We need a slide-in power supply for our rack servers. Two or three share the load in each server, so one can die or be pulled while the machine keeps running. A technician in the aisle has to see which one failed and swap it with one hand and no tools. It's rated at 450 W in all: 12 V, plus 2 A of standby at 5 V. Mains is 100 to 240 V.

The bay is ours: 137 mm wide, 125 mm high, and at most 265 mm deep including whatever plugs in. The rack door closes 35 mm in front of it. Mains and output both connect at the back, out of sight. The mains side there is a standard outlet for an IEC C14 inlet. The bay's connectors are fixed and can sit 0.8 mm off in any direction. Its walls aren't tooled yet, so you can ask for holes or small features. Somebody will try it upside down, and then no connector may meet. Keep it under 3 kg. People yank these things, so it must stand a 150 N pull at the front, even while locked in. Letting it go should take a thumb between 10 and 25 N. Room air comes in at 35 °C from the front and should leave at the back no more than 15 °C warmer. No 12 mm finger may reach anything that spins or carries mains.

We'll build about 60,000 a year. It should cost us under €60 to make, with no more than €10 of that in metal and plastic parts. We make power electronics and have our own press shop, but no welding. Moulds are bought in, and I'll only pay for plain two-part ones without slides.

The designer's answer:

## What the numbers ask for

The 450 W split into about 36.5 A at 12 V (438 W) and 2 A at 5 V standby (10 W). At an assumed 80 % efficiency on 100 V, it takes about 560 W and sheds 110 W as heat.

The case is 136 x 124 mm, which leaves 0.5 mm a side in the bay. With the bay's connectors 0.8 mm off, the two halves can miss each other by 1.3 mm in each direction. For the 150 N pull I size the handle at 200 N.

## Main choices

| Question | Taken | Turned down | Why |
|---|---|---|---|
| Boards | two, face to face | one on the floor | Together they cover 130 x 175 + 124 x 156 = 42,000 mm²; one board 130 wide would be 324 long, and the bay allows 265 |
| Rear connectors | one floating plate | fixed to the wall | The inlet's 0.8 mm lead-in can't gather 1.3 mm |
| Lock | spring strip with side catch | thumbscrew; sliding bolt with coil spring | A screw needs turning and gets left loose; a bolt adds a guide and a spring |
| Fan | 92 mm | 120 mm | In a 134 mm face, 120 leaves 14; a 13 mm pad with at least 4.9 mm travel needs 18 |
| Case | 1 mm steel | 1.5 mm steel; 1.5 mm aluminium | About 0.14 m² of sheet weighs 1.1 kg; 1.5 mm steel adds 0.55 kg and passes 3 kg. Aluminium is lighter but dearer, and the €10 decides |

## Two shells and two boards

The chassis is floor and rear wall; the cover is top, sides and front wall. Each carries one board on 8 mm standoffs. The input board hangs under the top, the converter board stands on the floor. Facing heat sinks are each 48 mm tall and keep 8.8 mm between them. That matters because three of the four sit at mains potential.

With nothing to block reverse current, a failed unit would pull down the 12 V and the standby that all units share. So two transistors of 1 mΩ pass the 12 V and a third passes the standby, with a controller for each of the two outputs. At an assumed 1.4 mΩ when hot, the pair sheds 36.5² x 0.0007 = 0.9 W into the board's copper, under 1 % of the 110 W. The five parts lie flat on the converter board and take 5 x 6 mm each.

## Air from aisle to aisle

A 12 °C rise needs 110 / (1.2 x 1005 x 12) = 0.0076 m³/s, or 27 m³/h. The fan moves 130 m³/h unobstructed. The air leaves through 219 holes of 5 mm, 43 cm² in all, at about 1.8 m/s.

The rectifiers' sink carries the most heat: 24 W on about 0.05 m². At an assumed 15 W/m²K it runs 24 / (15 x 0.05) = 32 °C above the air. The bridge's short sink runs hotter, at 10 / (15 x 0.018) = 37 °C. The rectifiers' sink has 30 mm fins 3.6 mm apart, which an extrusion die can hold.

## Finding the connectors blind

The plate carries mains inlet, output connector and two guide pins. It slides 1.5 mm each way round four shouldered screws. The holes are square with round corners, so it has full travel in both directions at once.

Before mating, the plate hangs 1.5 mm low. The pins taper from 7 to 1 mm and so gather 3 mm, enough for that drop plus 1.3 mm. If the plate also rests to one side, the error is 2.8 mm both ways, or 4.0 mm diagonally, so I ask for two pin sockets in the bay with a 1.5 mm lead-in. The pins centre the plate before the mains connector enters its 18 mm recess.

The output connector has four 25 A blades, two each way, at 18.3 A apiece. Its signal pins are 3 mm shorter and make last.

A notch in the floor's rear edge takes a key on the bay's floor. Upside down, the module stops 20 mm short, more than the 18 mm the mains connector needs.

## One thumb, one pull

A stainless strip 0.8 x 56 mm is screwed to the right wall near y = 95. Its catch stands 3 mm out through a window into a slot in the bay, and holds by at least 2 mm with the case hard over to the far side.

The red pad on the strip's front end moves 4.9 mm where the front wall stops its posts. The catch's blocking face then moves (62 - 16) x tan 5° = 4.0 mm and lies 1 mm below the wall. The catch sits between the thumb tab and the upper post, so twist in the strip can't hold it back. Bending takes about 7 N, short of the 10 asked for. An overbend of some 7 mm, not in the model yet, must add 10 N of preload, for an estimated 17 N.

A pull on a locked module compresses the strip between the catch's pegs and the strip's screws, 75 mm apart. With one end free, it buckles at π² x 454,000 / (4 x 75²) = 199 N. That is above the 150 N asked for, but the catch takes its load a few millimetres outside the strip and 21 mm above its middle, which this sum leaves out.

The handle is a bow over the pad, 31 mm out. Each of its two screws bites 10 mm into the plastic: 100 / (π x 3.5 x 10) = 0.9 MPa.

## Pieces and how they are made

| Piece | Material | Process | What it asks of the shape |
|---|---|---|---|
| Cover, chassis | galvanised steel, 1 mm | progressive die | 1 mm bend radius, tapped collars, no welds |
| Connector plate | galvanised steel, 2 mm | pierce, tap, blank | flat, with two collars |
| Front plate | steel DC01, 1 mm | draw, pierce, powder coat | shallow pan, round corners |
| Latch spring | stainless 301 | progressive die | 3.2 mm radius, bends across the grain |
| Catch | zinc | die cast, staked | draft, two pegs |
| Grille, pad, latch guide | PC-ABS V0 | injection moulding | 0.6° draft on grille and pad, no slides |
| Handle | PA6-GF30 V0 | injection moulding | hollow from behind |
| Heat sinks | aluminium 6063 | extrude, saw, drill, tap | two sections for four sinks |
| Insulators | silicone sheet | steel-rule die | plain outline |
| Liners, labels | PC film, PET film | steel-rule die | self-adhesive |
| Guide pins, float screws | steel C10C | cold heading, zinc plating | no undercuts |
| Boards | FR4, 1.6 mm | etch, place, solder | wide copper for the output |

At 60,000 a year the dies pay for themselves. Fan, inlet, output connector, semiconductors, wound parts, lamps, standoffs and standard screws are bought.

## Order of assembly

1. Press in the standoffs and studs.
2. Solder the flat blocking parts to the converter board. Screw power parts to sinks and sinks to boards; solder and test.
3. Put liner, earth lead and converter board in the chassis, then the connector plate on its rear wall.
4. Stake the catch to its spring. Fit spring, fan and the assembled front to the cover, then pad and handle.
5. Fit liner and input board under the top.
6. Set the cover down 50 mm forward, plug the leads through the gap at the rear, slide it shut and screw it.
7. Test earth and insulation, then label.

## Check against the brief

- **Bay and door:** width, height and door met. The body is 136 x 124.3 mm over labels and standoff heads, 239 mm deep over the pins; the handle stands 31 mm out. Depth isn't settled: 265 mm leaves 55 behind the inlet's face for the bay's outlet and wiring, whose size I need from you.
- **Mass:** estimated 2.7 kg; to be weighed.
- **Output, load sharing and mains range:** sized for 450 W; to be tested. Storage capacitors and control circuits are still missing from the model and must find room on the boards. No signal pin is a share line, so the 12 V must droop with load or the connector gain a pin. The switching stages need proving on the bench. Transistors block reverse current on the 12 V and the 5 V standby; before release, a unit shorted on the converter's side of them, on each output in turn, must be tried beside a working one.
- **Blind mating:** met with those lead-ins in the bay, 1.5 mm of float for 1.3 mm of error.
- **Upside down:** met, with the key in the bay.
- **One-handed swap:** pad and handle need no tools; the pull that the connectors ask of one hand is to be tested.
- **Seeing the failed one:** two lamps, for mains and good output; to be tested with the circuit that drives them.
- **Air rise:** not shown. 12 °C needs 27 m³/h; the fan's flow against the case's resistance must be calculated, then the rise measured.
- **Thumb force:** 17 N estimated with the overbend; to be tested.
- **150 N pull:** to be tested, free and locked. The handle stands 11.5 mm outboard of the right-hand front screws, which raises their share, and the locked strip has only modest margin against buckling. The plate's bending there and the strip's off-centre load must be worked out first.
- **12 mm finger:** met. The grille's widest gap is 5.8 mm, the guide's slots are 8.2 mm high, and the rear vents are 5 mm across.
- **Cost:** not costed, the blocking parts included; quotes must settle both the €60 and the €10. Unpainted pre-galvanised shells, slide-free moulds and one section for three of the sinks serve it.

Two compromises remain. Fingers have 19.6 mm between pad and grip, and 17.2 mm over the pad's screw head, which is tight in gloves. That stays open: the door lets the grip move out 4 mm at most, and you have yet to say whether gloves are worn. The leads between the shells must be long enough for closing, so they bow inside. With the cover 50 mm forward, the fan's leads need 86 mm beyond their last clip and have 97; the standby's need 97 mm beyond their tie and have 103.

design.py (build123d, millimetres) builds the pieces and their assembly, and ends with product, the parts list, where each made piece names the folder of its shop programs. Its other words: bodies: what moves as one, the first standing still; joins: how the copies of a body hold; joints: a tree, each at 0 in the pose drawn; stops: copies that meet at the end of a range; cables: drawn only; order: each copy with the way it comes from, and how far; show: about six seconds of the product at work; slack: loose by nature, but captive; flexes: a piece that bends as the hinge; part_of: the larger machine; yearly: how many are made in a year; spec: the ratings, loads, sizes and flows of such a product; tools: tool points with their payload. Part 1 of 2:

FILE: design.py
"""Redundant hot-swap server power supply, 450 W. The front face lies at y = 0."""
import math

from build123d import *


# Case
W, H, D = 136, 124, 205
T, R = 1, 1  # sheet, and the inside radius of its bends
BEND = T + R
IN = W / 2 - T  # inside of the cover's sides
MID = H / 2
WALL_Y = 6  # front wall
SIDE_Z, SIDE_END = 3, 196  # lower and rear edges of the cover's sides
NOTCHES, NOTCH_L, NOTCH_W = [(-1, 120), (1, 113)], 13, 3  # side and y
FOOT_X, FOOT_W, FOOT_END = -9, 90, 20  # the front wall's foot
FLANGE_H, REAR_FLANGE, LIP = 23, 21, 7  # chassis flanges
JOGGLE = (SIDE_END + 1.2, SIDE_END + 4)  # the rear flanges step out flush with the cover's sides and lead them into the bay
KEY_X, KEY_W, KEY_L, KEY_H = 50, 5, 20, 3.5  # notch for the bay's key: the wrong way up, the module stops before any connector meets
SIDE_SCREWS = [(50, 16), (190, 16), (190, 100)]  # y, z
FOOT_SCREWS = [(FOOT_X + s * 35, 14) for s in (-1, 1)]
VENT, VENT_PITCH, VENT_ROW = 5, 6.6, 5.7
CLEAR, COLLAR, SUNK_D, SUNK_HOLE = 3.4, 1.1, 5.6, 4.2  # M3 holes: plain, collar height, countersink
STANDOFF_D, STANDOFF_HEX, POST_HOLE = 5.4, 6.4, 4.2
EARTH = (0, 196.5)
REAR_VENTS, BUNDLE = (-21, MID, 12, 19), 4.4  # the field of holes, and the standby leads that are tied to it
TIE = (REAR_VENTS[0] + 4.5 * VENT_PITCH, D - T - BUNDLE / 2, MID - 3 * VENT_ROW)
CLIPS, CLIP_BORE, CLIP_OUT = [(42, 31), (112, 31), (160, 66)], 4.6, 3.3  # y, z: they lead the fan's and lamps' wires along the right side
AJAR = 50  # the cover is set down so far forward, the leads are plugged through the gap, and it is slid shut

# Front
PAN, PAN_R = 5.8, 3  # depth and corner radius of the front plate
PLATE_W, PLATE_H = W - 2 * T, H - 2 * T
FRONT_SCREWS = [(x, MID + s * 56) for x in (-61, 42.5) for s in (-1, 1)]
BAY_X, BAY_Z, BAY_H, BAY_R = 42, 63, 90, 5  # the cut-out round the release pad
LAMP_X, LAMP_Z, LAMP_PITCH, LAMP_Y = 36, 54.5, 20, 5.6
LAMPS = [(LAMP_X, LAMP_Z + s * LAMP_PITCH / 2) for s in (1, -1)]
LAMP_BOARD, LAMP_BOARD_Y = (12, 40), 7.5
DRAFT = 0.6

# Grille
GRILLE_X, GRILLE_W = -17.25, 75.5
LOUVRES, LOUVRE_PITCH, LOUVRE_T = 15, 7.35, 1.7
RIB_X, BAR_X, BAR_W = 12, 32, 2
CREST, HOLLOW, EDGE = 10.5, 7.5, 6.8  # how far a louvre stands out at the ribs, between them and at its ends
PARTING, SPIGOT = -4.5, 3
WINDOW = (66.3, 101)  # in the front plate
HOOK_Z, HOOK_W, HOOK_T, BARB = 4.5 * LOUVRE_PITCH, 3.5, 1, 0.7

# Handle and latch
HANDLE_X, HANDLE_W, HANDLE_H, HANDLE_OUT = 54, 13, 117, 31
GRIP_T, FOOT_H, HANDLE_WALL, HANDLE_BOLT = 6.5, 12.5, 2.5, 51.5
PAD_X, PAD_W, PAD_Z0, PAD_Z1, PAD_BACK, PAD_FACE = 51.5, 13, 20.5, 101, -2.6, -4.9
TAB_OUT, TAB_H, PAD_WALL = 19.5, 14, 1.8
POST_X, POSTS, POST_D = 53.8, (46, 83), 7.6
PAD_SCREW_X = 52
GUIDE_T, GUIDE_X0, GUIDE_X1 = 2, 30, 65
LEAF_T, LEAF_R, LEAF_W, LEAF_Z, LEAF_Y, LEAF_END = 0.8, 3.2, 56, 67, 8, 107
JOG, JOG_Y, JOG_ANGLE = 1.5, 84, 15
LEAF_X = IN - LEAF_T / 2 - JOG
LEAF_SCREWS = [(95, LEAF_Z + s * 15) for s in (-1, 1)]
CATCH_Y, CATCH_Z, CATCH_L, CATCH_W, CATCH_OUT = 16, 88, 16, 12, 3  # between the thumb tab and its stop, where the leaf's twist can't hold it back
CATCH_H = W / 2 + CATCH_OUT - LEAF_X - LEAF_T / 2
PEG_Y, PEG_PITCH, PEG_D, PEG_HEAD, PEG_HEAD_H = 4, 6, 3, 4.5, 1.2
PIVOT_Y, SWING = 62, 5  # the leaf bends over its length, as if hinged here by so many degrees
STROKE = (PIVOT_Y - WALL_Y) * math.tan(math.radians(SWING))

# Fan: 92 mm frame, holes 82.5 apart
FAN_S, FAN_T, FAN_P, FAN_BORE, FAN_HUB, FAN_BLADES = 92, 25, 82.5, 88.2, 37, 7
FAN_SCREWS = [(GRILLE_X + i * FAN_P / 2, MID + k * FAN_P / 2) for i in (-1, 1) for k in (-1, 1)]

# Floating connector plate
PLUG_X, PLUG_W, PLUG_H, PLUG_T, PLUG_COLLAR, FLOAT = 42, 46, 114, 2, 1.4, 1.5
FLOAT_SCREWS = [(i * 16.5, k * 46) for i in (-1, 1) for k in (-1, 1)]
SHOULDER_D, SHOULDER_L, SHOULDER_HEAD = 5, PLUG_T + 0.4, 10.5
INLET_DEPTH, PIN_LEAD = 18, 3.5  # the pins have centred the plate this far before the mains connector enters
PINS_Z, PIN_THREAD, PIN_HEX, PIN_COLLAR, PIN_NOSE, PIN_TIP = (-51, 44), 8, 9, 2.5, 8, 1
PIN_D = PIN_TIP + 4 * FLOAT  # the nose gathers a plate that lies at one end of its float to a socket at the other
PIN_L = PIN_COLLAR + INLET_DEPTH + PIN_LEAD + PIN_NOSE
BOND = (-15, -1)  # the plate's own earth stud
INLET_Z, INLET_CUT = 21, (20, 27.5)  # IEC 60320 C14
DC_Z, DC_CUT, DC_SCREW = -19, (16, 31), 19.5
PORT_W, PORT_Z0, PORT_Z1, NUT_ROOM = INLET_CUT[0] + 2 * FLOAT + 1, -43, 38, FLOAT + 5  # the rear wall's opening for both connectors
DC_BACK, BLADES, SIGNALS = 16, *[[(i * x, k * y) for k in (1, -1) for i in (-1, 1)] for x, y in ((3.7, -9), (1.27, 1.27))]

# Boards and what stands on them, each in its board's own x, y
PCB, LIFT, LINER_T = 1.6, 8, 0.25
INPUT_BOARD, CONVERTER_BOARD = (130, 22, 197), (124, 35, 191)  # width, front and rear edge
TOP_STANDOFFS = [(-61, 40.5), (61, 28), (-61, 192), (61, 192)]
INPUT_HOLES = [(-x, y) for x, y in TOP_STANDOFFS]
CONVERTER_HOLES = [(x, y) for x in (-57, 57) for y in (40, 184)]
INPUT_MIDDLE = [(-16, 38.5), (-43, 80), (22, 112)]  # flush standoffs round the heavy parts, hidden by the labels
CONVERTER_MIDDLE = [(-57, 86), (4.5, 96), (41, 152)]
SINK_L, SINK_H, SINK_WEB, FINS, FIN_T, FIN_PITCH, FIN_L = 76, 48, 6, 9, 1.4, 5, 13
BRIDGE_SINK_L, LONG_FIN = 40, 30  # the bridge takes a short cut of the same section, the rectifiers a wider section
STEP, STEP_H = 2.6, 3.5  # a sink's foot stands back, 4 mm from the pads of its power parts
SEAT_PITCH, SEAT_Z, INSULATOR_T, DEVICE_T, BRIDGE_T, WASHER_T, LEAD_X = 25, 19, 0.3, 5, 4.6, 0.6, 2.7
SINK_FEET = [(-STEP - SINK_WEB / 2, s * SEAT_PITCH / 2) for s in (-1, 1)]
PFC_SINK, SWITCH_SINK, RECTIFIER_SINK, BRIDGE_SINK = (-3, 82), (-42, 141), (22, 141), (-37, 53)
TO247, TO247_2, TO220, GBJ = [[(LEAD_X, y) for y in row] for row in ((-5.45, 0, 5.45), (-5.45, 5.45), (-2.54, 2.54), (-12.5, -2.5, 5, 12.5))]
PFC_CHOKE, OUTPUT_CHOKE, CHOKE_PINS = (24, 82), (49, 129), [(0, -11), (0, 11)]
FILTER_CHOKE, WINDINGS = (-43, 106), [[(x, 5), (x, -5)] for x in (-11, 11)]
TRANSFORMER, BOBBIN_X = (-4, 68), 15.24
TRANSFORMER_PINS = [(-BOBBIN_X, s * 10) for s in (-1, 1)] + [(BOBBIN_X, y) for y in (-15, -10, -5, 5, 10, 15)]
LED_PINS = [(0, -1.27), (0, 1.27)]
LEAD_HOLE, PIN_HOLE, LED_HOLE = 1.5, 2.2, 0.9
BLOCKERS, BLOCKER_CHIPS = [(36, 66), (45, 66), (36, 186)], [(54, 66), (44, 186)]  # they block reverse current: two transistors on the 12 V, one on the standby, and a controller for each output
HEADERS = {"mains": (-14, 190), "bus out": (-4, 190), "standby out": (22, 192),  # pin 1 of each; all that join cover and chassis lie at the rear
           "bus in": (-46, 185.5), "standby in": (2.5, 186.5), "fan": (57, 171.5), "lamps": (57, 159), "signals": (19.5, 187), "output": (38, 48)}
POWER_PITCH, SIGNAL_PITCH, OUTPUT_PITCH, OUTPUT_PEGS = 3.96, 2.5, 5.7, [(-5.2, -6), (10.9, -6)]
LAMP_WIRES = [(x, -17) for x in (-3.5, 0, 3.5)]


def seat(sink, k):
    """Where the k-th of a sink's three power parts stands."""
    return sink[0], sink[1] + (k - 1) * SEAT_PITCH


def shifted(points, by):
    return [(x + by[0], y + by[1]) for x, y in points]


# Labels: width, depth, and the front left corner on the cover
LABEL_T = 0.15
RATING, WARNING, BARCODE, TESTED = (117, 68, -57.5, 34.5), (32, 16, -57.5, 102.7), (48, 24.5, -25.3, 102.7), (53, 21.5, -24.5, 127.4)

UP = (Align.CENTER, Align.CENTER, Align.MIN)
DOWN = (Align.CENTER, Align.CENTER, Align.MAX)
SLOPE = math.tan(math.radians(DRAFT))


def front(y):
    """The x, z plane at y, facing forward."""
    return Plane.XZ.offset(-y)


def strip(points, t=T, r=R):
    """The section of a bent strip, from the corners of its middle line."""
    with BuildSketch() as section:
        with BuildLine():
            FilletPolyline(points, radius=r + t / 2)
        trace(line_width=t)
    return section.sketch


def vents(x, z, columns, rows):
    """A staggered field of holes about x, z."""
    return [(x + (i - (columns - 1 - k % 2) / 2) * VENT_PITCH, z + (k - (rows - 1) / 2) * VENT_ROW)
            for k in range(rows) for i in range(columns - k % 2)]


def collars(places, t=T, high=COLLAR):
    """Extruded collars, tapped M3, in the piece being built; each place lies on the sheet and points the collar's way."""
    with Locations(*places):
        Cylinder((3 + t) / 2, high, align=UP)
        Cylinder(1.5, 2 * (t + R), mode=Mode.SUBTRACT)


def countersinks(places):
    with Locations(*places):
        CounterSinkHole(SUNK_HOLE / 2, SUNK_D / 2, T, 90)


def clinch_holes(places, d):
    with Locations(*places):
        Cylinder(d / 2, T, align=UP, mode=Mode.SUBTRACT)


def sides(x, points, way=1, which=(-1, 1)):
    """Places at y, z on the planes at -x and +x, pointing outward, or inward with way = -1."""
    return [Location((s * x, y, z), (0, 90 * s * way, 0)) for s in which for y, z in points]


FORWARD, BACKWARD, FLIP = Rot(90, 0, 0), Rot(-90, 0, 0), Rot(0, 180, 0)
SIDE_SEATS, LEAF_SEATS = sides(W / 2, SIDE_SCREWS), sides(W / 2, LEAF_SCREWS, which=[1])
FOOT_SEATS = [Pos(x, y, 0) * FLIP for x, y in FOOT_SCREWS]
TOP_SEATS = [Pos(x, y, H) * FLIP for x, y in TOP_STANDOFFS]
WALL_SEATS = [Pos(x, WALL_Y + T, z) * FORWARD for x, z in FRONT_SCREWS]
FLOOR_SEATS = [Pos(x, y, 0) for x, y in CONVERTER_HOLES]
TOP_MIDDLE, FLOOR_MIDDLE = [Pos(-x, y, H) * FLIP for x, y in INPUT_MIDDLE], [Pos(x, y, 0) for x, y in CONVERTER_MIDDLE]


def make_cover():
    x, z, y = W / 2 - T / 2, H - T / 2, WALL_Y + T / 2
    with BuildPart() as cover:
        with BuildSketch(front(SIDE_END)):  # top and sides
            add(strip([(-x, SIDE_Z), (-x, z), (x, z), (x, SIDE_Z)]))
        extrude(amount=SIDE_END - WALL_Y)
        with Locations((0, WALL_Y, H)):  # corner reliefs
            Box(W, 2 * BEND, 2 * BEND + 1, mode=Mode.SUBTRACT)
        with BuildSketch(Plane.YZ):  # front wall
            add(strip([(D, z), (y, z), (y, 0)]))
        extrude(amount=W / 2 - BEND, both=True)
        with Locations((FOOT_X, y, 0)):
            Box(FOOT_W + 3, T, 4.5, align=UP, mode=Mode.SUBTRACT)
        with BuildSketch(Plane.YZ.offset(FOOT_X)):  # its foot
            add(strip([(y, 4.5), (y, 1.5 * T), (FOOT_END, 1.5 * T)]))
        extrude(amount=FOOT_W / 2, both=True)
        with BuildSketch(front(WALL_Y)):  # fan guard, and openings for latch, lamps and screw heads
            with Locations([p for p in vents(GRILLE_X, MID, 13, 15) if math.dist(p, (GRILLE_X, MID)) < FAN_BORE / 2 - 1]):
                Circle(VENT / 2)
            with Locations(FAN_SCREWS):
                Circle(2.6)
            with Locations([(POST_X - STROKE - POST_D / 2, z) for z in POSTS]):  # their left ends stop the pushed pad
                RectangleRounded(STROKE + POST_D + 2, POST_D + 1.2, 2.5, align=(Align.MIN, Align.CENTER))
            with Locations((LAMP_X, LAMP_Z)):
                RectangleRounded(LAMP_BOARD[0] + 0.8, LAMP_BOARD[1] + 0.8, 1)
            with Locations([(HANDLE_X, MID + s * HANDLE_BOLT) for s in (-1, 1)]):
                Circle(3.7)
        extrude(amount=-T, mode=Mode.SUBTRACT)
        with BuildSketch(Plane.YZ.offset(IN)):  # window for the catch
            with Locations((CATCH_Y - 1, CATCH_Z)):
                RectangleRounded(CATCH_L + 1.5, CATCH_W + 1.5, 1, align=(Align.MIN, Align.CENTER))
        extrude(amount=T, mode=Mode.SUBTRACT)
        with Locations([(s * W / 2, y, H) for s, y in NOTCHES]):
            Box(2 * BEND + 0.4, NOTCH_L, 2 * NOTCH_W, mode=Mode.SUBTRACT)
        collars([Pos(x, y, 2 * T) for x, y in FOOT_SCREWS])
        countersinks(SIDE_SEATS + LEAF_SEATS)
        clinch_holes(TOP_SEATS, STANDOFF_D)
        clinch_holes(WALL_SEATS + TOP_MIDDLE, POST_HOLE)
    return cover.part


def key_notch():
    """Cuts the notch for the bay's key from the piece being built."""
    with Locations((KEY_X, D, 0)):
        Box(KEY_W, 2 * KEY_L, KEY_H, align=UP, mode=Mode.SUBTRACT)


def make_chassis():
    x, y, flat = IN - T / 2, D - T / 2, IN - BEND
    with BuildPart() as chassis:
        with BuildSketch(Plane.YZ):  # floor, rear wall and its lip
            add(strip([(WALL_Y + T + 0.2, T / 2), (y, T / 2), (y, H - 1.5 * T), (D - LIP, H - 1.5 * T)]))
        extrude(amount=flat, both=True)
        with BuildSketch(front(D - BEND)):  # flanges of the floor
            add(strip([(-x, FLANGE_H), (-x, T / 2), (x, T / 2), (x, FLANGE_H)]))
        extrude(amount=D - BEND - WALL_Y - BEND)
        with BuildSketch(Plane.XY.offset(FLANGE_H + 0.5)):  # flanges of the rear wall
            half = [(x + T, y), (x + T, JOGGLE[1]), (x, JOGGLE[0]), (x, D - REAR_FLANGE)]
            add(strip([(-u, v) for u, v in half[::-1]] + half))
        extrude(amount=H - T - BEND - FLANGE_H - 0.5)
        with BuildSketch(front(D)):
            with Locations(vents(*REAR_VENTS)):
                Circle(VENT / 2)
            with Locations((PLUG_X, MID + PORT_Z0)):
                RectangleRounded(PORT_W, PORT_Z1 - PORT_Z0, 2, align=(Align.CENTER, Align.MIN))
            with Locations((PLUG_X + BOND[0] - FLOAT - 4.5, MID + BOND[1])):
                RectangleRounded(20, 2 * FLOAT + 9, 2, align=(Align.MIN, Align.CENTER))
            with Locations((PLUG_X, MID + PINS_Z[0])):
                Circle(NUT_ROOM)
            SlotCenterPoint((PLUG_X, MID + PORT_Z1), (PLUG_X, MID + PINS_Z[1]), 2 * NUT_ROOM)
        extrude(amount=T, mode=Mode.SUBTRACT)
        collars(sides(IN - T, SIDE_SCREWS, -1) + [Pos(PLUG_X + x, D - T, MID + z) * FORWARD for x, z in FLOAT_SCREWS])
        countersinks(FOOT_SEATS)
        clinch_holes(FLOOR_SEATS, STANDOFF_D)
        clinch_holes(FLOOR_MIDDLE, POST_HOLE)
        clinch_holes([EARTH], 4)
        key_notch()
    return chassis.part


def pan(inset, depth):
    """The front plate's outside, or with an inset of one sheet its inside."""
    with BuildPart() as form:
        with BuildSketch(front(inset)):
            with Locations((0, MID)):
                RectangleRounded(PLATE_W - 2 * inset, PLATE_H - 2 * inset, PAN_R - inset)
        extrude(amount=inset - depth)
        fillet(form.edges().group_by(Axis.Y)[0], BEND - inset)
    return form.part


PLATE_HOLES = ([(p, CLEAR) for p in FRONT_SCREWS] + [(p, 5.5) for p in LAMPS]
               + [((HANDLE_X, MID + s * HANDLE_BOLT), 3.9) for s in (-1, 1)])


def make_front_plate():
    with BuildPart() as plate:
        add(pan(0, PAN))
        add(pan(T, PAN), mode=Mode.SUBTRACT)
        with BuildSketch(front(0)):
            with Locations((GRILLE_X, MID)):
                RectangleRounded(*WINDOW, 0.5)
            with Locations((BAY_X, BAY_Z)):
                RectangleRounded(W / 2, BAY_H, BAY_R, align=(Align.MIN, Align.CENTER))
            for at, d in PLATE_HOLES:
                with Locations(at):
                    Circle(d / 2)
        extrude(amount=-PAN, mode=Mode.SUBTRACT)
    return plate.part


def blade(at, thick, y0, y1):
    """The section of a louvre or rib, drafted both ways from the parting."""
    half = [(thick / 2 - abs(y - PARTING) * SLOPE, y) for y in (y0, PARTING, y1)]
    return [(at + x, y) for x, y in half] + [(at - x, y) for x, y in half[::-1]]


def make_grille():
    end, top, reach = GRILLE_W / 2, (LOUVRES - 1) / 2 * LOUVRE_PITCH, WINDOW[0] / 2 - 0.15
    with BuildPart() as grille:
        with BuildSketch(Plane.YZ):  # louvres
            for k in range(LOUVRES):
                back = SPIGOT if 0 < k < LOUVRES - 1 else 0
                Polygon([(y, z) for z, y in blade(k * LOUVRE_PITCH - top, LOUVRE_T, -CREST, back)], align=None)
        extrude(amount=end, both=True)
        with BuildSketch():  # inner ribs
            for s in (-1, 1):
                Polygon(blade(s * RIB_X, LOUVRE_T, -CREST, SPIGOT), align=None)
        extrude(amount=WINDOW[1] / 2 - 0.15, both=True)
        with BuildSketch():  # their ends, and the outer bars
            for s in (-1, 1):
                Polygon(blade(s * RIB_X, LOUVRE_T, -CREST, 0), align=None)
                with Locations((s * BAR_X, PARTING)):
                    Rectangle(BAR_W, 2, align=(Align.CENTER, Align.MAX))
        extrude(amount=top, both=True)
        with BuildSketch():  # the bowed plan, hollow in the middle
            with BuildLine():
                ThreePointArc((-RIB_X + 1, -CREST), (0, -HOLLOW), (RIB_X - 1, -CREST))
                for s in (-1, 1):
                    Line((s * (RIB_X - 1), -CREST), (s * (RIB_X + 1), -CREST))
                    RadiusArc((s * (RIB_X + 1), -CREST), (s * (end - 2.2), -EDGE), -s * 150)
                    TangentArc((s * (end - 2.2), -EDGE), (s * end, PARTING), tangent=(s, 0.2))
                    Polyline((s * end, PARTING), (s * (end + PARTING * SLOPE), 0), (s * reach, 0), (s * (reach - 0.05), SPIGOT), (0, SPIGOT))
            make_face()
        extrude(amount=top + 1, both=True, mode=Mode.INTERSECT)
        with BuildSketch(Plane.XY.offset(HOOK_Z), Plane.XY.offset(-HOOK_Z)):  # snap hooks
            root = BAR_X + BAR_W / 2
            for s in (-1, 1):
                Polygon([(s * (root + x), y) for x, y in ((0, PARTING), (0.05, T + 0.15), (BARB, T + 0.15), (BARB, T + 0.6),
                                                          (-0.2, SPIGOT + 0.6), (0.1 - HOOK_T, SPIGOT + 0.6), (-HOOK_T, PARTING))][::s], align=None)
        extrude(amount=HOOK_W / 2, both=True)
    return grille.part


def arch(out, half, radius, lean):
    """The side view of a bow that stands on y = 0; its legs close in by lean."""
    with BuildSketch() as side:
        Polygon((0, -half), (0, half), (-out, half - lean), (-out, lean - half), align=None)
        fillet(side.vertices().group_by(Axis.X)[0], radius)
    return side.sketch


def handle_opening():
    return arch(HANDLE_OUT - GRIP_T, HANDLE_H / 2 - FOOT_H, 16, 3)


def bow(inset):
    """The handle's solid outline, or with an inset the room inside it."""
    with BuildPart() as form:
        with BuildSketch(Plane.YZ):
            add(arch(HANDLE_OUT - inset, HANDLE_H / 2 - inset, 29 - inset, 9))
        extrude(amount=HANDLE_W, both=True)
        with BuildSketch():
            Trapezoid(HANDLE_W - 2 * inset, HANDLE_OUT, 90 - DRAFT, rotation=180, align=(Align.CENTER, Align.MIN))
        extrude(amount=HANDLE_H, both=True, mode=Mode.INTERSECT)
        fillet([e for e in form.edges() if abs(e.center().X) > 1 and e.center().Y < -1], 0.8 if inset else 1.8)
    return form.part


def make_handle():
    with BuildPart() as core:  # a channel behind the grip, which narrows toward the screw bosses
        with BuildSketch(front(0)) as mouth:
            half = [(3, 3.6 - HANDLE_BOLT), (HANDLE_W / 2, -25), (HANDLE_W / 2, 25), (3, HANDLE_BOLT - 3.6)]
            Polygon(half + [(-x, -z) for x, z in half], align=None)
            fillet(mouth.vertices(), 1)
        extrude(amount=HANDLE_OUT, taper=DRAFT)
        add(bow(HANDLE_WALL), mode=Mode.INTERSECT)
    with BuildPart() as handle:
        add(bow(0))
        add(core.part, mode=Mode.SUBTRACT)
        with BuildSketch(Plane.YZ):
            add(handle_opening())
        extrude(amount=HANDLE_W, both=True, mode=Mode.SUBTRACT)
        with Locations([Pos(0, 0, s * HANDLE_BOLT) * FORWARD for s in (-1, 1)]):
            Cone(1.55, 1.55 - 14 * SLOPE, 14, align=UP, mode=Mode.SUBTRACT)
    return handle.part

def tab(inset):
    """The pad's thumb tab, or with an inset the room inside it."""
    top, out = PAD_Z1 - inset, TAB_OUT - inset
    with BuildPart() as form:
        with BuildSketch(Plane.YZ) as side:
            Polygon((PAD_BACK, top + 0.5), (-out, top - 3), (-out, PAD_Z1 - 9 + inset), (PAD_BACK, PAD_Z1 - TAB_H + inset), align=None)
            fillet(side.vertices().group_by(Axis.X)[0], 2.4 - inset)
        extrude(amount=PAD_W, both=True)
        with BuildSketch(front(PAD_BACK)):
            with Locations((0, (PAD_Z0 + PAD_Z1) / 2)):
                RectangleRounded(PAD_W - 2 * inset, PAD_Z1 - PAD_Z0 - 2 * inset, 2.4 - inset)
        extrude(amount=TAB_OUT, taper=DRAFT, mode=Mode.INTERSECT)
    return form.part

def make_release_pad():
    x = POST_X - PAD_X
    with BuildPart() as pad:
        with BuildSketch(front(PAD_BACK)):
            with Locations((0, (PAD_Z0 + PAD_Z1) / 2)):
                RectangleRounded(PAD_W, PAD_Z1 - PAD_Z0, 2.4)
        extrude(amount=PAD_BACK - PAD_FACE, taper=DRAFT)
        fillet(pad.edges().group_by(Axis.Y)[0], 1)
        add(tab(0))
        add(tab(PAD_WALL), mode=Mode.SUBTRACT)
        with BuildSketch(front(PAD_BACK)):  # posts that pass the guide and carry it on the leaf
            with Locations([(x, z) for z in POSTS]):
                Circle(POST_D / 2)
        extrude(amount=PAD_BACK - LEAF_Y, taper=DRAFT)
        for at, start, d in (((PAD_SCREW_X - PAD_X, POSTS[0]), PAD_FACE, CLEAR), ((x, POSTS[1]), PAD_BACK, 2.2)):
            with BuildSketch(front(LEAF_Y)):
                with Locations(at):
                    Circle(d / 2 + 0.1)
            extrude(amount=LEAF_Y - start, taper=DRAFT, mode=Mode.SUBTRACT)
        with BuildSketch(front(LEAF_Y)):  # the lower post is open on the screw's side
            with Locations((PAD_SCREW_X - PAD_X, POSTS[0])):
                Rectangle(POST_D / 2, CLEAR - 0.2, align=(Align.MAX, Align.CENTER))
        extrude(amount=LEAF_Y - PAD_BACK, taper=DRAFT, mode=Mode.SUBTRACT)
    return pad.part


def make_latch_guide():
    with BuildPart() as guide:
        with BuildSketch(front(T)) as outline:  # behind the cut-out
            with Locations((GUIDE_X1, MID)):
                Rectangle(GUIDE_X1 - GUIDE_X0, 102, align=(Align.MAX, Align.CENTER))
                Rectangle(2 * (GUIDE_X1 - HANDLE_X) - 4, PLATE_H - 2 * BEND - 1, align=(Align.MAX, Align.CENTER))
            fillet(outline.vertices(), 2)
            with Locations([(POST_X + POST_D / 2, z) for z in POSTS]):  # the pad rests against the slots' right ends
                RectangleRounded(STROKE + POST_D + 0.7, POST_D + 0.6, 2.5, align=(Align.MAX, Align.CENTER), mode=Mode.SUBTRACT)
            with Locations(LAMPS):
                Circle(2.6, mode=Mode.SUBTRACT)
            with Locations([(HANDLE_X, MID + s * HANDLE_BOLT) for s in (-1, 1)]):
                Circle(1.95, mode=Mode.SUBTRACT)
        extrude(amount=-GUIDE_T)
        with BuildSketch(front(T + GUIDE_T)):  # boss for the lamp board
            with Locations((LAMP_X, LAMP_Z)):
                Circle(2.5)
        extrude(amount=T + GUIDE_T - LAMP_BOARD_Y, taper=1)
        with Locations(Pos(LAMP_X, LAMP_BOARD_Y, LAMP_Z) * FORWARD):
            Cylinder(0.9, LAMP_BOARD_Y - T - 1, align=UP, mode=Mode.SUBTRACT)
    return guide.part


def make_latch_spring():
    root, run, y = LEAF_X + JOG, JOG / math.tan(math.radians(JOG_ANGLE)), LEAF_Y + LEAF_T / 2
    with BuildPart() as leaf:
        with BuildSketch():
            add(strip([(root, LEAF_END), (root, JOG_Y), (LEAF_X, JOG_Y - run), (LEAF_X, y), (PAD_SCREW_X - 4.5, y)], LEAF_T, LEAF_R))
        extrude(amount=LEAF_W / 2, both=True)
        with Locations(*sides(root, shifted(LEAF_SCREWS, (0, -LEAF_Z)), which=[1]),
                       *[Pos(x, y, z - LEAF_Z) * FORWARD for x, z in zip((PAD_SCREW_X, POST_X), POSTS)]):
            Cylinder(CLEAR / 2, LEAF_T, mode=Mode.SUBTRACT)
        with Locations(sides(LEAF_X, [(CATCH_Y + PEG_Y, CATCH_Z - LEAF_Z + s * PEG_PITCH / 2) for s in (-1, 1)], which=[1])):
            Cylinder(PEG_D / 2 + 0.05, LEAF_T, mode=Mode.SUBTRACT)
    return leaf.part


def make_catch(staked=True):  # a solid wedge: a square face toward the front, a ramp toward the bay
    with BuildPart() as catch:
        with BuildSketch(front(0)):
            RectangleRounded(CATCH_W, CATCH_L, 0.6, align=(Align.CENTER, Align.MIN))
        extrude(amount=CATCH_H, taper=DRAFT)
        with BuildSketch(Plane.YZ):
            Polygon((-CATCH_H, 1.5), (-1, CATCH_L), (-CATCH_H, CATCH_L), align=None)
        extrude(amount=CATCH_W, both=True, mode=Mode.SUBTRACT)
        with Locations([Pos(s * PEG_PITCH / 2, 0, PEG_Y) * BACKWARD for s in (-1, 1)]):  # pegs, staked over the leaf
            if staked:
                Cylinder(PEG_D / 2, LEAF_T, align=UP)
                with Locations((0, 0, LEAF_T)):
                    Cylinder(PEG_HEAD / 2, PEG_HEAD_H, align=UP)
            else:
                Cone(PEG_D / 2 + 0.02, PEG_D / 2 - 0.02, LEAF_T + PEG_HEAD_H * (PEG_HEAD / PEG_D) ** 2, align=UP)
    return catch.part


def make_label(size):
    with BuildPart() as label:
        with BuildSketch():
            RectangleRounded(*size[:2], 2 if size == BARCODE else 0.6, align=Align.MIN)
        extrude(amount=LABEL_T)
    return label.part


def make_connector_plate():
    with BuildPart() as plate:
        with BuildSketch(front(0)):
            RectangleRounded(PLUG_W, PLUG_H, 3)
            with Locations(FLOAT_SCREWS):
                RectangleRounded(SHOULDER_D + 2 * FLOAT, SHOULDER_D + 2 * FLOAT, SHOULDER_D / 2, mode=Mode.SUBTRACT)
            for z, cut in ((INLET_Z, INLET_CUT), (DC_Z, DC_CUT)):
                with Locations((0, z)):
                    RectangleRounded(*cut, 1, mode=Mode.SUBTRACT)
            with Locations([(0, z) for z in PINS_Z]):
                Circle(2.05, mode=Mode.SUBTRACT)
            with Locations(BOND):
                Circle(2, mode=Mode.SUBTRACT)
        extrude(amount=-PLUG_T)
        collars([Pos(0, 0, DC_Z + s * DC_SCREW) * FORWARD for s in (-1, 1)], PLUG_T, PLUG_COLLAR)
    return plate.part


def make_guide_pin():
    with BuildPart() as pin:
        with BuildSketch(Plane.XZ):
            Polygon((0, -PIN_THREAD), (1.6, -PIN_THREAD), (2, 0.4 - PIN_THREAD), (2, 0), (PIN_D / 2, 0), (PIN_D / 2, PIN_L - PIN_NOSE),
                    (PIN_TIP / 2, PIN_L), (0, PIN_L), align=None)
        revolve(axis=Axis.Z)
        with BuildSketch():
            RegularPolygon(PIN_HEX / 2, 6, major_radius=False)
        extrude(amount=PIN_COLLAR)
    return pin.part


def make_float_screw():
    with BuildPart() as screw:
        with BuildSketch(Plane.XZ) as half:
            Polygon((0, -4), (1.2, -4), (1.5, -3.7), (1.5, 0), (SHOULDER_D / 2, 0), (SHOULDER_D / 2, SHOULDER_L),
                    (SHOULDER_HEAD / 2, SHOULDER_L), (SHOULDER_HEAD / 2, SHOULDER_L + 2.2), (0, SHOULDER_L + 2.2), align=None)
            fillet(half.vertices().group_by(Axis.X)[-1].sort_by(Axis.Y)[-1], 1)
        revolve(axis=Axis.Z)
        with BuildSketch(Plane.XY.offset(SHOULDER_L + 2.2)):
            RegularPolygon(1.25, 6, major_radius=False)
        extrude(amount=-1.6, mode=Mode.SUBTRACT)
    return screw.part


def make_heat_sink(length=SINK_L, seats=(0, 1, 2), reach=FIN_L):
    levels = [SEAT_Z + (k - 2.5) * FIN_PITCH for k in range(FINS)]
    with BuildPart() as sink:
        with BuildSketch(front(0)):
            with Locations((0, STEP_H)):
                Rectangle(SINK_WEB, SINK_H - STEP_H, align=(Align.MAX, Align.MIN))
            with Locations((-STEP, 0)):
                Rectangle(SINK_WEB, levels[1], align=(Align.MAX, Align.MIN))
            for k, z in enumerate(levels):  # the lowest two fins stay short; above the power parts, fins stand on both sides
                left = SINK_WEB + (reach if k > 1 else FIN_L)
                with Locations((-left, z)):
                    RectangleRounded(left + (FIN_L if z > 27 else -1), FIN_T, 0.5, align=(Align.MIN, Align.CENTER))
        extrude(amount=length / 2, both=True)
        with Locations([Pos(*seat((0, 0), k), SEAT_Z) * Rot(0, 90, 0) for k in seats]):
            Cylinder(1.5, SINK_WEB, align=DOWN, mode=Mode.SUBTRACT)
        with Locations(SINK_FEET):
            Cylinder(1.5, 7.5, align=UP, mode=Mode.SUBTRACT)
            Cylinder(1.25, 9, align=UP, mode=Mode.SUBTRACT)
    return sink.part


def make_rectifier_sink():
    return make_heat_sink(reach=LONG_FIN)


def make_bridge_sink():
    return make_heat_sink(BRIDGE_SINK_L, [1])


def make_insulator():  # it hangs over the sink's step
    with BuildPart() as insulator:
        with BuildSketch(Plane.YZ):
            with Locations((0, 13.5)):
                RectangleRounded(SINK_L, 26, 1)
            with Locations([(seat((0, 0), k)[1], SEAT_Z) for k in range(3)]):
                Circle(1.6, mode=Mode.SUBTRACT)
        extrude(amount=INSULATOR_T)
    return insulator.part


def make_liner(board, holes, middle, keyed=False):
    with BuildPart() as liner:
        with BuildSketch():
            with Locations((0, (board[1] + board[2]) / 2)):
                RectangleRounded(2 * (IN - BEND), board[2] - board[1], 2)
            for x, y in holes:  # notches round the standoffs
                with Locations((math.copysign(IN, x), y)):
                    SlotCenterToCenter(2 * (IN - abs(x)), STANDOFF_D + 0.6, mode=Mode.SUBTRACT)
            with Locations(middle):
                Circle(POST_HOLE / 2 + 0.3, mode=Mode.SUBTRACT)
        extrude(amount=LINER_T)
        if keyed:
            key_notch()
    return liner.part


def make_upper_liner():
    return make_liner(INPUT_BOARD, INPUT_HOLES, INPUT_MIDDLE)


def make_lower_liner():
    return make_liner(CONVERTER_BOARD, CONVERTER_HOLES, CONVERTER_MIDDLE, keyed=True)


# Bought parts that stand on the boards: reference, place, pins and their holes
INPUT_PARTS = {"D2": (seat(PFC_SINK, 0), TO247_2, LEAD_HOLE), **{f"Q{k}": (seat(PFC_SINK, k), TO247, LEAD_HOLE) for k in (1, 2)},
               "D1": (BRIDGE_SINK, GBJ, LEAD_HOLE), "L2": (PFC_CHOKE, CHOKE_PINS, PIN_HOLE),
               "L1": (FILTER_CHOKE, WINDINGS[0], PIN_HOLE), "L3": (FILTER_CHOKE, WINDINGS[1], PIN_HOLE)}
CONVERTER_PARTS = {"Q1": (seat(SWITCH_SINK, 0), TO247, LEAD_HOLE), "Q2": (seat(SWITCH_SINK, 1), TO247, LEAD_HOLE),
                   "SW1": (seat(SWITCH_SINK, 2), TO220, LEAD_HOLE), "T1": (TRANSFORMER, TRANSFORMER_PINS, PIN_HOLE),
                   "D1": (seat(RECTIFIER_SINK, 0), TO247, LEAD_HOLE), "D2": (seat(RECTIFIER_SINK, 1), TO247, LEAD_HOLE),
                   "SW2": (seat(RECTIFIER_SINK, 2), TO220, LEAD_HOLE), "L1": (OUTPUT_CHOKE, CHOKE_PINS, PIN_HOLE)}
LAMP_PARTS = {f"D{k + 1}": ((0, z - LAMP_Z), LED_PINS, LED_HOLE) for k, (x, z) in enumerate(LAMPS)}
INPUT_FEET = shifted(SINK_FEET, PFC_SINK) + shifted(SINK_FEET, BRIDGE_SINK)
CONVERTER_FEET = shifted(SINK_FEET, SWITCH_SINK) + shifted(SINK_FEET, RECTIFIER_SINK)
LAMP_OUTLINE = (LAMP_BOARD[0], -LAMP_BOARD[1] / 2, LAMP_BOARD[1] / 2)


def bare_board(size, parts, holes, d=3.2):
    with BuildPart() as board:
        with BuildSketch():
            with Locations((0, (size[1] + size[2]) / 2)):
                Rectangle(size[0], size[2] - size[1])
            with Locations(holes):
                Circle(d / 2, mode=Mode.SUBTRACT)
            for at, pins, hole in parts.values():
                with Locations(shifted(pins, at)):
                    Circle(hole / 2, mode=Mode.SUBTRACT)
        extrude(amount=PCB)
    return board.part


def make_input_board():
    return bare_board(INPUT_BOARD, INPUT_PARTS, INPUT_HOLES + INPUT_MIDDLE + INPUT_FEET)


def make_converter_board():
    return bare_board(CONVERTER_BOARD, CONVERTER_PARTS, CONVERTER_HOLES + CONVERTER_MIDDLE + CONVERTER_FEET + shifted(OUTPUT_PEGS, HEADERS["output"]))


def make_lamp_board():
    return bare_board(LAMP_OUTLINE, LAMP_PARTS, [(0, 0)], 2.2)


# Bought parts


def leads(pins, hole, top):
    """Leads of the part being built, from top down through the board."""
    with Locations([(x, y, top) for x, y in pins]):
        Cylinder(hole / 2 - 0.1, top + PCB + 1.5, align=DOWN)


def make_power_part(pins, width=16, height=21, thick=DEVICE_T, back=INSULATOR_T, above=6):
    with BuildPart() as part:
        with Locations((back, 0, SEAT_Z + above)):
            Box(thick, width, height, align=(Align.MIN, Align.CENTER, Align.MAX))
        with Locations(Pos(0, 0, SEAT_Z) * Rot(0, 90, 0)):
            Cylinder(1.75, 2 * thick, align=UP, mode=Mode.SUBTRACT)
        leads(pins, LEAD_HOLE, SEAT_Z + above - height)
    return part.part


def make_choke(pins=CHOKE_PINS, d=36):
    with BuildPart() as choke:
        with BuildSketch(Plane.YZ):
            with Locations((0, d / 2 + 1.5)):
                Circle(d / 2)
                Circle(d / 6, mode=Mode.SUBTRACT)
        extrude(amount=8.5, both=True)
        fillet(choke.edges().filter_by(GeomType.CIRCLE), 4)
        Box(17, 28, 3, align=UP)
        leads(pins, PIN_HOLE, 0)
    return choke.part


def make_flat_part(high):  # soldered flat on the board
    with BuildPart() as part:
        Box(5, 6, high, align=UP)
    return part.part


def make_transformer_coil():
    with BuildPart() as coil:
        with Locations(Pos(0, 0, 19) * Rot(0, 90, 0)):
            Cylinder(14.5, 27)
        with Locations([(s * BOBBIN_X, 0, 0) for s in (-1, 1)]):
            Box(7, 42, 12.5, align=UP)
        leads(TRANSFORMER_PINS, PIN_HOLE, 0)
    return coil.part


def make_transformer_core():
    with BuildPart() as core:
        with BuildSketch(Plane.XY.offset(12.5)):
            Rectangle(40, 39)
            Rectangle(27, 30, mode=Mode.SUBTRACT)
        extrude(amount=12.5)
    return core.part


def make_lamp():
    with BuildPart() as lamp:
        Cylinder(2.5, 8.6, align=UP)
        fillet(lamp.edges().sort_by(Axis.Z)[-1], 2.4)
        Cylinder(2.9, 1, align=UP)
        with Locations(LED_PINS):
            Cylinder(0.3, 4.5, align=DOWN)
    return lamp.part


def make_fan_frame():
    with BuildPart() as frame:
        with BuildSketch(Plane.XY, Plane.XY.offset(FAN_T - 4)):
            RectangleRounded(FAN_S, FAN_S, 4)
            with GridLocations(FAN_P, FAN_P, 2, 2):
                Circle(2.15, mode=Mode.SUBTRACT)
        extrude(amount=4)
        Cylinder(FAN_S / 2 - 0.2, FAN_T, align=UP)
        Cylinder(FAN_BORE / 2, FAN_T, align=UP, mode=Mode.SUBTRACT)
        with BuildSketch():  # motor base and struts
            Circle(FAN_HUB / 2)
            Rectangle(FAN_BORE + 1, 4.2)
            Rectangle(4.2, FAN_BORE + 1)
        extrude(amount=3)
    return frame.part


def make_fan_rotor():
    low, high, tip = 3.4, FAN_T - 0.5, FAN_BORE / 2 - 1.2
    with BuildPart() as vane:
        for r, lean in ((FAN_HUB / 2 - 3, 48), (tip + 2, 32)):
            with BuildSketch(Plane((r, 0, (low + high) / 2), (0, 1, 0), (1, 0, 0))):
                Rectangle(19 / math.sin(math.radians(lean)), 1.2, rotation=lean)
        loft()
        Cylinder(tip, FAN_T, align=UP, mode=Mode.INTERSECT)
    with BuildPart() as rotor:
        with Locations((0, 0, low)):
            Cylinder(FAN_HUB / 2, high - low, align=UP)
        fillet(rotor.edges().sort_by(Axis.Z)[-1], 1.5)
        with PolarLocations(0, FAN_BLADES):
            add(vane.part)
    return rotor.part


INLET_PINS = [(-7, -2, 12), (7, -2, 12), (0, 2, 15)]  # live, neutral, earth: x, y and length


def make_mains_inlet():  # IEC 60320 C14
    with BuildPart() as inlet:
        with BuildSketch():
            RectangleRounded(31, 24, 2)
        extrude(amount=3)
        with BuildSketch():
            RectangleRounded(INLET_CUT[1] - 0.2, INLET_CUT[0] - 0.2, 2.3)
        extrude(amount=-16)
        with BuildSketch(Plane.XY.offset(3)) as recess:
            Rectangle(24.25, 16.3)
            chamfer(recess.vertices().group_by(Axis.Y)[-1], 4.5)
        extrude(amount=-INLET_DEPTH, mode=Mode.SUBTRACT)
        chamfer(inlet.faces().sort_by(Axis.Z)[-1].inner_wires()[0].edges(), 0.8)
        for x, y, length in INLET_PINS:
            with Locations((x, y, -15)):
                Box(2, 4, length, align=UP)
                Box(0.8, 6.3, 9, align=DOWN)
        with BuildSketch(Plane.XZ):  # snaps
            for s in (-1, 1):
                Polygon([(s * (INLET_CUT[1] / 2 + x), -PLUG_T - z) for x, z in ((-0.5, 0.05), (1, 0.05), (-0.5, 7))][::s], align=None)
        extrude(amount=4, both=True)
    return inlet.part


def make_tab_sleeve():
    with BuildPart() as sleeve:
        Box(4.2, 9, 16, align=DOWN)
        Box(0.76, 6.3, 8, align=DOWN, mode=Mode.SUBTRACT)
    return sleeve.part


def make_dc_housing():
    with BuildPart() as housing:
        with BuildSketch():
            RectangleRounded(20, 2 * DC_SCREW + 7, 2)
            with GridLocations(0, 2 * DC_SCREW, 1, 2):
                Circle(CLEAR / 2, mode=Mode.SUBTRACT)
        extrude(amount=3)
        with BuildSketch(Plane.XY.offset(-DC_BACK)):
            RectangleRounded(DC_CUT[0] - 0.4, DC_CUT[1] - 0.4, 1.5)
        extrude(amount=DC_BACK + 15)
        with Locations((0, 0, 3)):
            Box(DC_CUT[0] - 4, DC_CUT[1] - 4, 12, align=UP, mode=Mode.SUBTRACT)
        chamfer(housing.faces().sort_by(Axis.Z)[-1].inner_wires()[0].edges(), 1)
        add(make_dc_contacts(), mode=Mode.SUBTRACT)
    return housing.part


def make_dc_contacts():  # crimped to their leads on the bench, and snapped into the housing from behind
    with BuildPart() as contacts:
        with Locations([(x, y, -DC_BACK) for x, y in BLADES]):
            Cylinder(2.4, 12, align=UP)
            with Locations((0, 0, 12)):
                Box(1, 7, DC_BACK + 1, align=UP)
        with Locations([(x, y, -DC_BACK) for x, y in SIGNALS]):  # standby, on, power good and presence make last
            Cylinder(0.8, 8, align=UP)
            Box(0.64, 0.64, DC_BACK + 10, align=UP)
    return contacts.part


def make_pan_screw(d, length, head, high):
    with BuildPart() as screw:
        Cylinder(head / 2, high, align=UP)
        fillet(screw.edges().sort_by(Axis.Z)[-1], high * 0.55)
        Cylinder(d / 2, length, align=DOWN)
        chamfer(screw.edges().sort_by(Axis.Z)[0], d / 8)
        with BuildSketch(Plane.XY.offset(high)):
            Rectangle(head * 0.55, head * 0.16)
            Rectangle(head * 0.16, head * 0.55)
        extrude(amount=-high * 0.6, mode=Mode.SUBTRACT)
    return screw.part


def make_flush_screw(length):
    with BuildPart() as screw:
        Cone(SUNK_D / 2 - 0.9, SUNK_D / 2, 0.9, align=DOWN)
        Cylinder(1.5, length, align=DOWN)
        with BuildSketch():
            Rectangle(2.6, 0.7)
            Rectangle(0.7, 2.6)
        extrude(amount=-0.7, mode=Mode.SUBTRACT)
    return screw.part


def make_nut(d, flats, high, insert=0):
    with BuildPart() as nut:
        with BuildSketch():
            RegularPolygon(flats / 2, 6, major_radius=False)
        extrude(amount=high)
        Cylinder(flats / 2 - 0.15, high + insert, align=UP)
        Cylinder(d / 2, high + insert, align=UP, mode=Mode.SUBTRACT)
    return nut.part


def make_flush_standoff(length):
    with BuildPart() as standoff:
        Cylinder(POST_HOLE / 2, length, align=UP)
        Cylinder(1.5, length, align=UP, mode=Mode.SUBTRACT)
    return standoff.part


def make_board_standoff():
    with BuildPart() as standoff:
        with BuildSketch():
            RegularPolygon(STANDOFF_HEX / 2, 6, major_radius=False)
        extrude(amount=-0.1)  # the rest of the head is sunk in the sheet, whose metal it clinches
        Cylinder(STANDOFF_D / 2, LIFT, align=UP)
        Hole(1.5)
    return standoff.part


def make_earth_stud():
    with BuildPart() as stud:
        Cylinder(2, 12, align=UP)
        chamfer(stud.edges().sort_by(Axis.Z)[-1], 0.45)
    return stud.part


def make_toothed_washer():
    with BuildPart() as washer:
        with BuildSketch():
            Circle(4)
            Circle(2.15, mode=Mode.SUBTRACT)
            with PolarLocations(4, 8):
                Rectangle(1.8, 1.2, mode=Mode.SUBTRACT)
        extrude(amount=0.5)
    return washer.part


def make_seat_washer():  # conical, drawn pressed flat
    with BuildPart() as washer:
        Cylinder(3.5, WASHER_T, align=UP)
        Cylinder(1.6, WASHER_T, align=UP, mode=Mode.SUBTRACT)
    return washer.part

def make_lead_clip():
    with BuildPart() as clip:
        Box(12, 12, 1, align=UP)
        with BuildSketch(Plane.XZ):
            with Locations((0, CLIP_OUT)):
                Circle(CLIP_BORE / 2 + 0.9)
                Circle(CLIP_BORE / 2, mode=Mode.SUBTRACT)
                Rectangle(CLIP_BORE, 1, align=(Align.MIN, Align.CENTER), mode=Mode.SUBTRACT)
        extrude(amount=3, both=True)
    return clip.part


def make_cable_tie():  # round the standby leads, and through two vent holes
    with BuildPart() as tie:
        with BuildSketch() as loop:
            Circle(BUNDLE / 2)
            with Locations((0, BUNDLE / 2 + T / 2)):
                Rectangle(8.8, T)
            add(offset(make_hull(), 1, mode=Mode.PRIVATE) - loop.sketch, mode=Mode.REPLACE)
        extrude(amount=1.25, both=True)
        with Locations((0, -BUNDLE / 2 - 2, 0)):
            Box(5, 3.6, 4.7)
    return tie.part

def make_ring_terminal():
    with BuildPart() as ring:
        with BuildSketch():
            Circle(4)
            Rectangle(8.5, 2.8, align=(Align.MIN, Align.CENTER))
            Circle(2.15, mode=Mode.SUBTRACT)
        extrude(amount=0.75)
        with Locations(Pos(7, 0, 1.9) * Rot(0, 90, 0)):
            Cylinder(2.15, 10, align=UP)
    return ring.part


# Where the boards' top faces, the fan and the connectors lie
UPPER, LOWER = Pos(0, 0, H - LIFT - PCB) * FLIP, Pos(0, 0, LIFT + PCB)
LAMP_FACE, UNDER = Pos(LAMP_X, LAMP_BOARD_Y, LAMP_Z) * FORWARD, Pos(0, 0, -PCB)
SINKS = [UPPER * Pos(PFC_SINK), LOWER * Pos(SWITCH_SINK), LOWER * Pos(RECTIFIER_SINK)]
SEATS = [[sink * Pos(seat((0, 0), k)) for k in range(3)] for sink in SINKS]
BRIDGE = UPPER * Pos(BRIDGE_SINK)
CLAMPS = [at * Pos(INSULATOR_T + DEVICE_T, 0, SEAT_Z) * Rot(0, 90, 0) for row in SEATS for at in row] + [BRIDGE * Pos(BRIDGE_T, 0, SEAT_Z) * Rot(0, 90, 0)]
CATCH = Location(Plane((LEAF_X + LEAF_T / 2, CATCH_Y, CATCH_Z), x_dir=(0, 0, -1), z_dir=(0, 1, 0)))
FAN = Pos(GRILLE_X, WALL_Y + T + FAN_T, MID) * FORWARD
PLUG = Pos(PLUG_X, D + PLUG_T, MID)
BOND_FACE = Pos(PLUG_X + BOND[0], D, MID + BOND[1]) * FORWARD * Rot(0, 0, 90)
RINGS = [Pos(*EARTH, T + 0.5), BOND_FACE * Pos(0, 0, 3.7)]  # where the earth terminals lie
INLET, DC = PLUG * Pos(0, 0, INLET_Z) * BACKWARD * Rot(0, 0, 90), PLUG * Pos(0, 0, DC_Z) * BACKWARD

if __name__ == "__main__":
    m3x6, m3x12, flush, washer = make_pan_screw(3, 6, 5.6, 2.4), make_pan_screw(3, 12, 5.6, 2.4), make_flush_screw(6), make_seat_washer()
    fan_screw, handle_screw = make_pan_screw(4.8, 9.5, 9.1, 4), make_pan_screw(3.5, 13, 6.6, 2.9)
    short_standoff, standoff, lock_nut = make_flush_standoff(WALL_Y), make_board_standoff(), make_nut(3, 5.5, 2.4, 1.6)
    sink, insulator, to247 = make_heat_sink(), make_insulator(), make_power_part(TO247)
    lamp, pin, float_screw, m4_nut, sleeve = make_lamp(), make_guide_pin(), make_float_screw(), make_nut(4, 7, 3.2), make_tab_sleeve()
    assembly = Compound(children=[
        Pos() * make_chassis(),  # Chassis-1
        Pos() * make_cover(),  # Cover-1
        Pos() * make_front_plate(),  # Front plate-1
        Pos(GRILLE_X, 0, MID) * make_grille(),  # Grille-1
        Pos(HANDLE_X, 0, MID) * make_handle(),  # Handle-1
        Pos(PAD_X, 0, 0) * make_release_pad(),  # Release pad-1
        Pos() * make_latch_guide(),  # Latch guide-1
        Pos(0, 0, LEAF_Z) * make_latch_spring(),  # Latch spring-1
        CATCH * make_catch(),  # Catch-1
        Pos(*RATING[2:], H) * make_label(RATING),  # Rating label-1
        Pos(*WARNING[2:], H) * make_label(WARNING),  # Warning label-1
        Pos(*BARCODE[2:], H) * make_label(BARCODE),  # Barcode label-1
        Pos(*TESTED[2:], H) * make_label(TESTED),  # Test label-1
        *[at * standoff for at in TOP_SEATS + FLOOR_SEATS],  # Board standoff
        *[at * make_flush_standoff(LIFT) for at in TOP_MIDDLE + FLOOR_MIDDLE],  # Middle standoff
        *[at * short_standoff for at in WALL_SEATS],  # Front standoff
        *[Pos(x, 0, z) * FORWARD * m3x6 for x, z in FRONT_SCREWS],  # Front screw
        *[at * flush for at in SIDE_SEATS + FOOT_SEATS],  # Flush screw
        *[at * make_flush_screw(8) for at in LEAF_SEATS],  # Leaf screw
        *[at * lock_nut for at in sides(IN - LEAF_T, LEAF_SCREWS, -1, [1])],  # Lock nut
        Pos(PAD_SCREW_X, LEAF_Y + LEAF_T, POSTS[0]) * BACKWARD * lock_nut,  # Lock nut-3
        Pos(PAD_SCREW_X, PAD_FACE, POSTS[0]) * FORWARD * make_pan_screw(3, 20, 5.6, 2.4),  # Pad screw-1
        Pos(POST_X, LEAF_Y + LEAF_T, POSTS[1]) * BACKWARD * make_pan_screw(2.9, 9.5, 5.5, 2.4),  # Post screw-1
        *[Pos(HANDLE_X, T + GUIDE_T, MID + s * HANDLE_BOLT) * BACKWARD * handle_screw for s in (-1, 1)],  # Handle screw
        LAMP_FACE * UNDER * make_lamp_board(),  # Lamp board-1
        *[Pos(x, LAMP_Y, z) * FORWARD * lamp for x, z in LAMPS],  # Lamp
        LAMP_FACE * UNDER * FLIP * make_pan_screw(2.2, 6.5, 4.2, 1.8),  # Lamp screw-1
        FAN * make_fan_frame(),  # Fan frame-1
        FAN * make_fan_rotor(),  # Fan rotor-1
        *[Pos(x, WALL_Y, z) * FORWARD * fan_screw for x, z in FAN_SCREWS],  # Fan screw
        Pos(0, 0, H - T) * FLIP * make_upper_liner(),  # Upper liner-1
        Pos(0, 0, T) * make_lower_liner(),  # Lower liner-1
        UPPER * UNDER * make_input_board(),  # Input board-1
        LOWER * UNDER * make_converter_board(),  # Converter board-1
        *[face * Pos(p) * m3x6 for face, holes in ((UPPER, INPUT_HOLES + INPUT_MIDDLE), (LOWER, CONVERTER_HOLES + CONVERTER_MIDDLE)) for p in holes],  # Board screw
        *[at * sink for at in SINKS[:2]],  # Heat sink
        SINKS[2] * make_rectifier_sink(),  # Rectifier sink-1
        BRIDGE * make_bridge_sink(),  # Bridge sink-1
        *[at * insulator for at in SINKS],  # Insulator
        *[at * Pos(p) * UNDER * FLIP * make_pan_screw(3, 8, 5.6, 2.4) for at in SINKS + [BRIDGE] for p in SINK_FEET],  # Sink screw
        *[at * washer for at in CLAMPS],  # Seat washer
        *[at * Pos(0, 0, WASHER_T) * m3x12 for at in CLAMPS],  # Seat screw
        SEATS[0][0] * make_power_part(TO247_2),  # Boost diode-1
        *[at * to247 for at in SEATS[0][1:] + SEATS[1][:2]],  # Power transistor
        *[row[2] * make_power_part(TO220, 10, 18) for row in SEATS[1:]],  # Thermal switch
        *[at * to247 for at in SEATS[2][:2]],  # Schottky diode
        BRIDGE * make_power_part(GBJ, 30, 20, BRIDGE_T, 0, 9),  # Bridge rectifier-1
        UPPER * Pos(FILTER_CHOKE) * Rot(0, 0, 90) * make_choke([(y, x) for pins in WINDINGS for x, y in pins]),  # Filter choke-1
        UPPER * Pos(PFC_CHOKE) * make_choke(d=44),  # Boost choke-1
        LOWER * Pos(OUTPUT_CHOKE) * make_choke(),  # Output choke-1
        *[LOWER * Pos(p) * make_flat_part(1.1) for p in BLOCKERS],  # Blocking transistor
        *[LOWER * Pos(p) * make_flat_part(1.6) for p in BLOCKER_CHIPS],  # Blocking controller
        LOWER * Pos(TRANSFORMER) * make_transformer_coil(),  # Transformer coil-1
        LOWER * Pos(TRANSFORMER) * make_transformer_core(),  # Transformer core-1
        Pos(PLUG_X, D, MID) * make_connector_plate(),  # Connector plate-1
        *[PLUG * Pos(x, -PLUG_T, z) * BACKWARD * float_screw for x, z in FLOAT_SCREWS],  # Float screw
        *[PLUG * Pos(0, 0, z) * BACKWARD * pin for z in PINS_Z],  # Guide pin
        *[PLUG * Pos(0, -PLUG_T, z) * FORWARD * make_nut(4, 7, 3.2, 1.8) for z in PINS_Z],  # Pin nut
        INLET * make_mains_inlet(),  # Mains inlet-1
        *[INLET * Pos(x, y, -16) * sleeve for x, y, _ in INLET_PINS],  # Tab sleeve
        DC * make_dc_housing(),  # DC connector-1
        DC * make_dc_contacts(),  # DC contacts-1
        *[DC * Pos(0, s * DC_SCREW, 3) * m3x6 for s in (-1, 1)],  # Connector screw
        *[at * make_earth_stud() for at in (Pos(EARTH), BOND_FACE * Pos(0, 0, -PLUG_T))],  # Earth stud
        *[at * make_toothed_washer() for at in (Pos(*EARTH, T), BOND_FACE, RINGS[1] * Pos(0, 0, 0.75))],  # Toothed washer
        *[at * make_ring_terminal() for at in RINGS],  # Earth terminal
        *[at * m4_nut for at in (RINGS[0] * Pos(0, 0, 0.75), RINGS[1] * Pos(0, 0, 1.25), BOND_FACE * Pos(0, 0, 0.5))],  # Earth nut
        Pos(TIE) * make_cable_tie(),  # Cable tie-1
        *[at * make_lead_clip() for at in sides(IN, CLIPS, -1, [1])],  # Lead clip
    ])


def made(name, material, finish, **more):
    return {name: {"folder": name.lower().replace(" ", "_"), "material": material, "finish": finish, **more}}


def bought(name, sold_as, finish, material, grams, **more):
    return {name: {"bought": sold_as, "finish": finish, "material": material, "grams": grams, **more}}


def thread(male, d, start, end):
    return {"male": male, "d": d, "pitch": {3: 0.5, 4: 0.7}[d], "from": list(start), "to": list(end)}


def tapped(places, start=-T, end=COLLAR):
    return [thread(False, 3, (at * Pos(0, 0, start)).position, (at * Pos(0, 0, end)).position) for at in places]
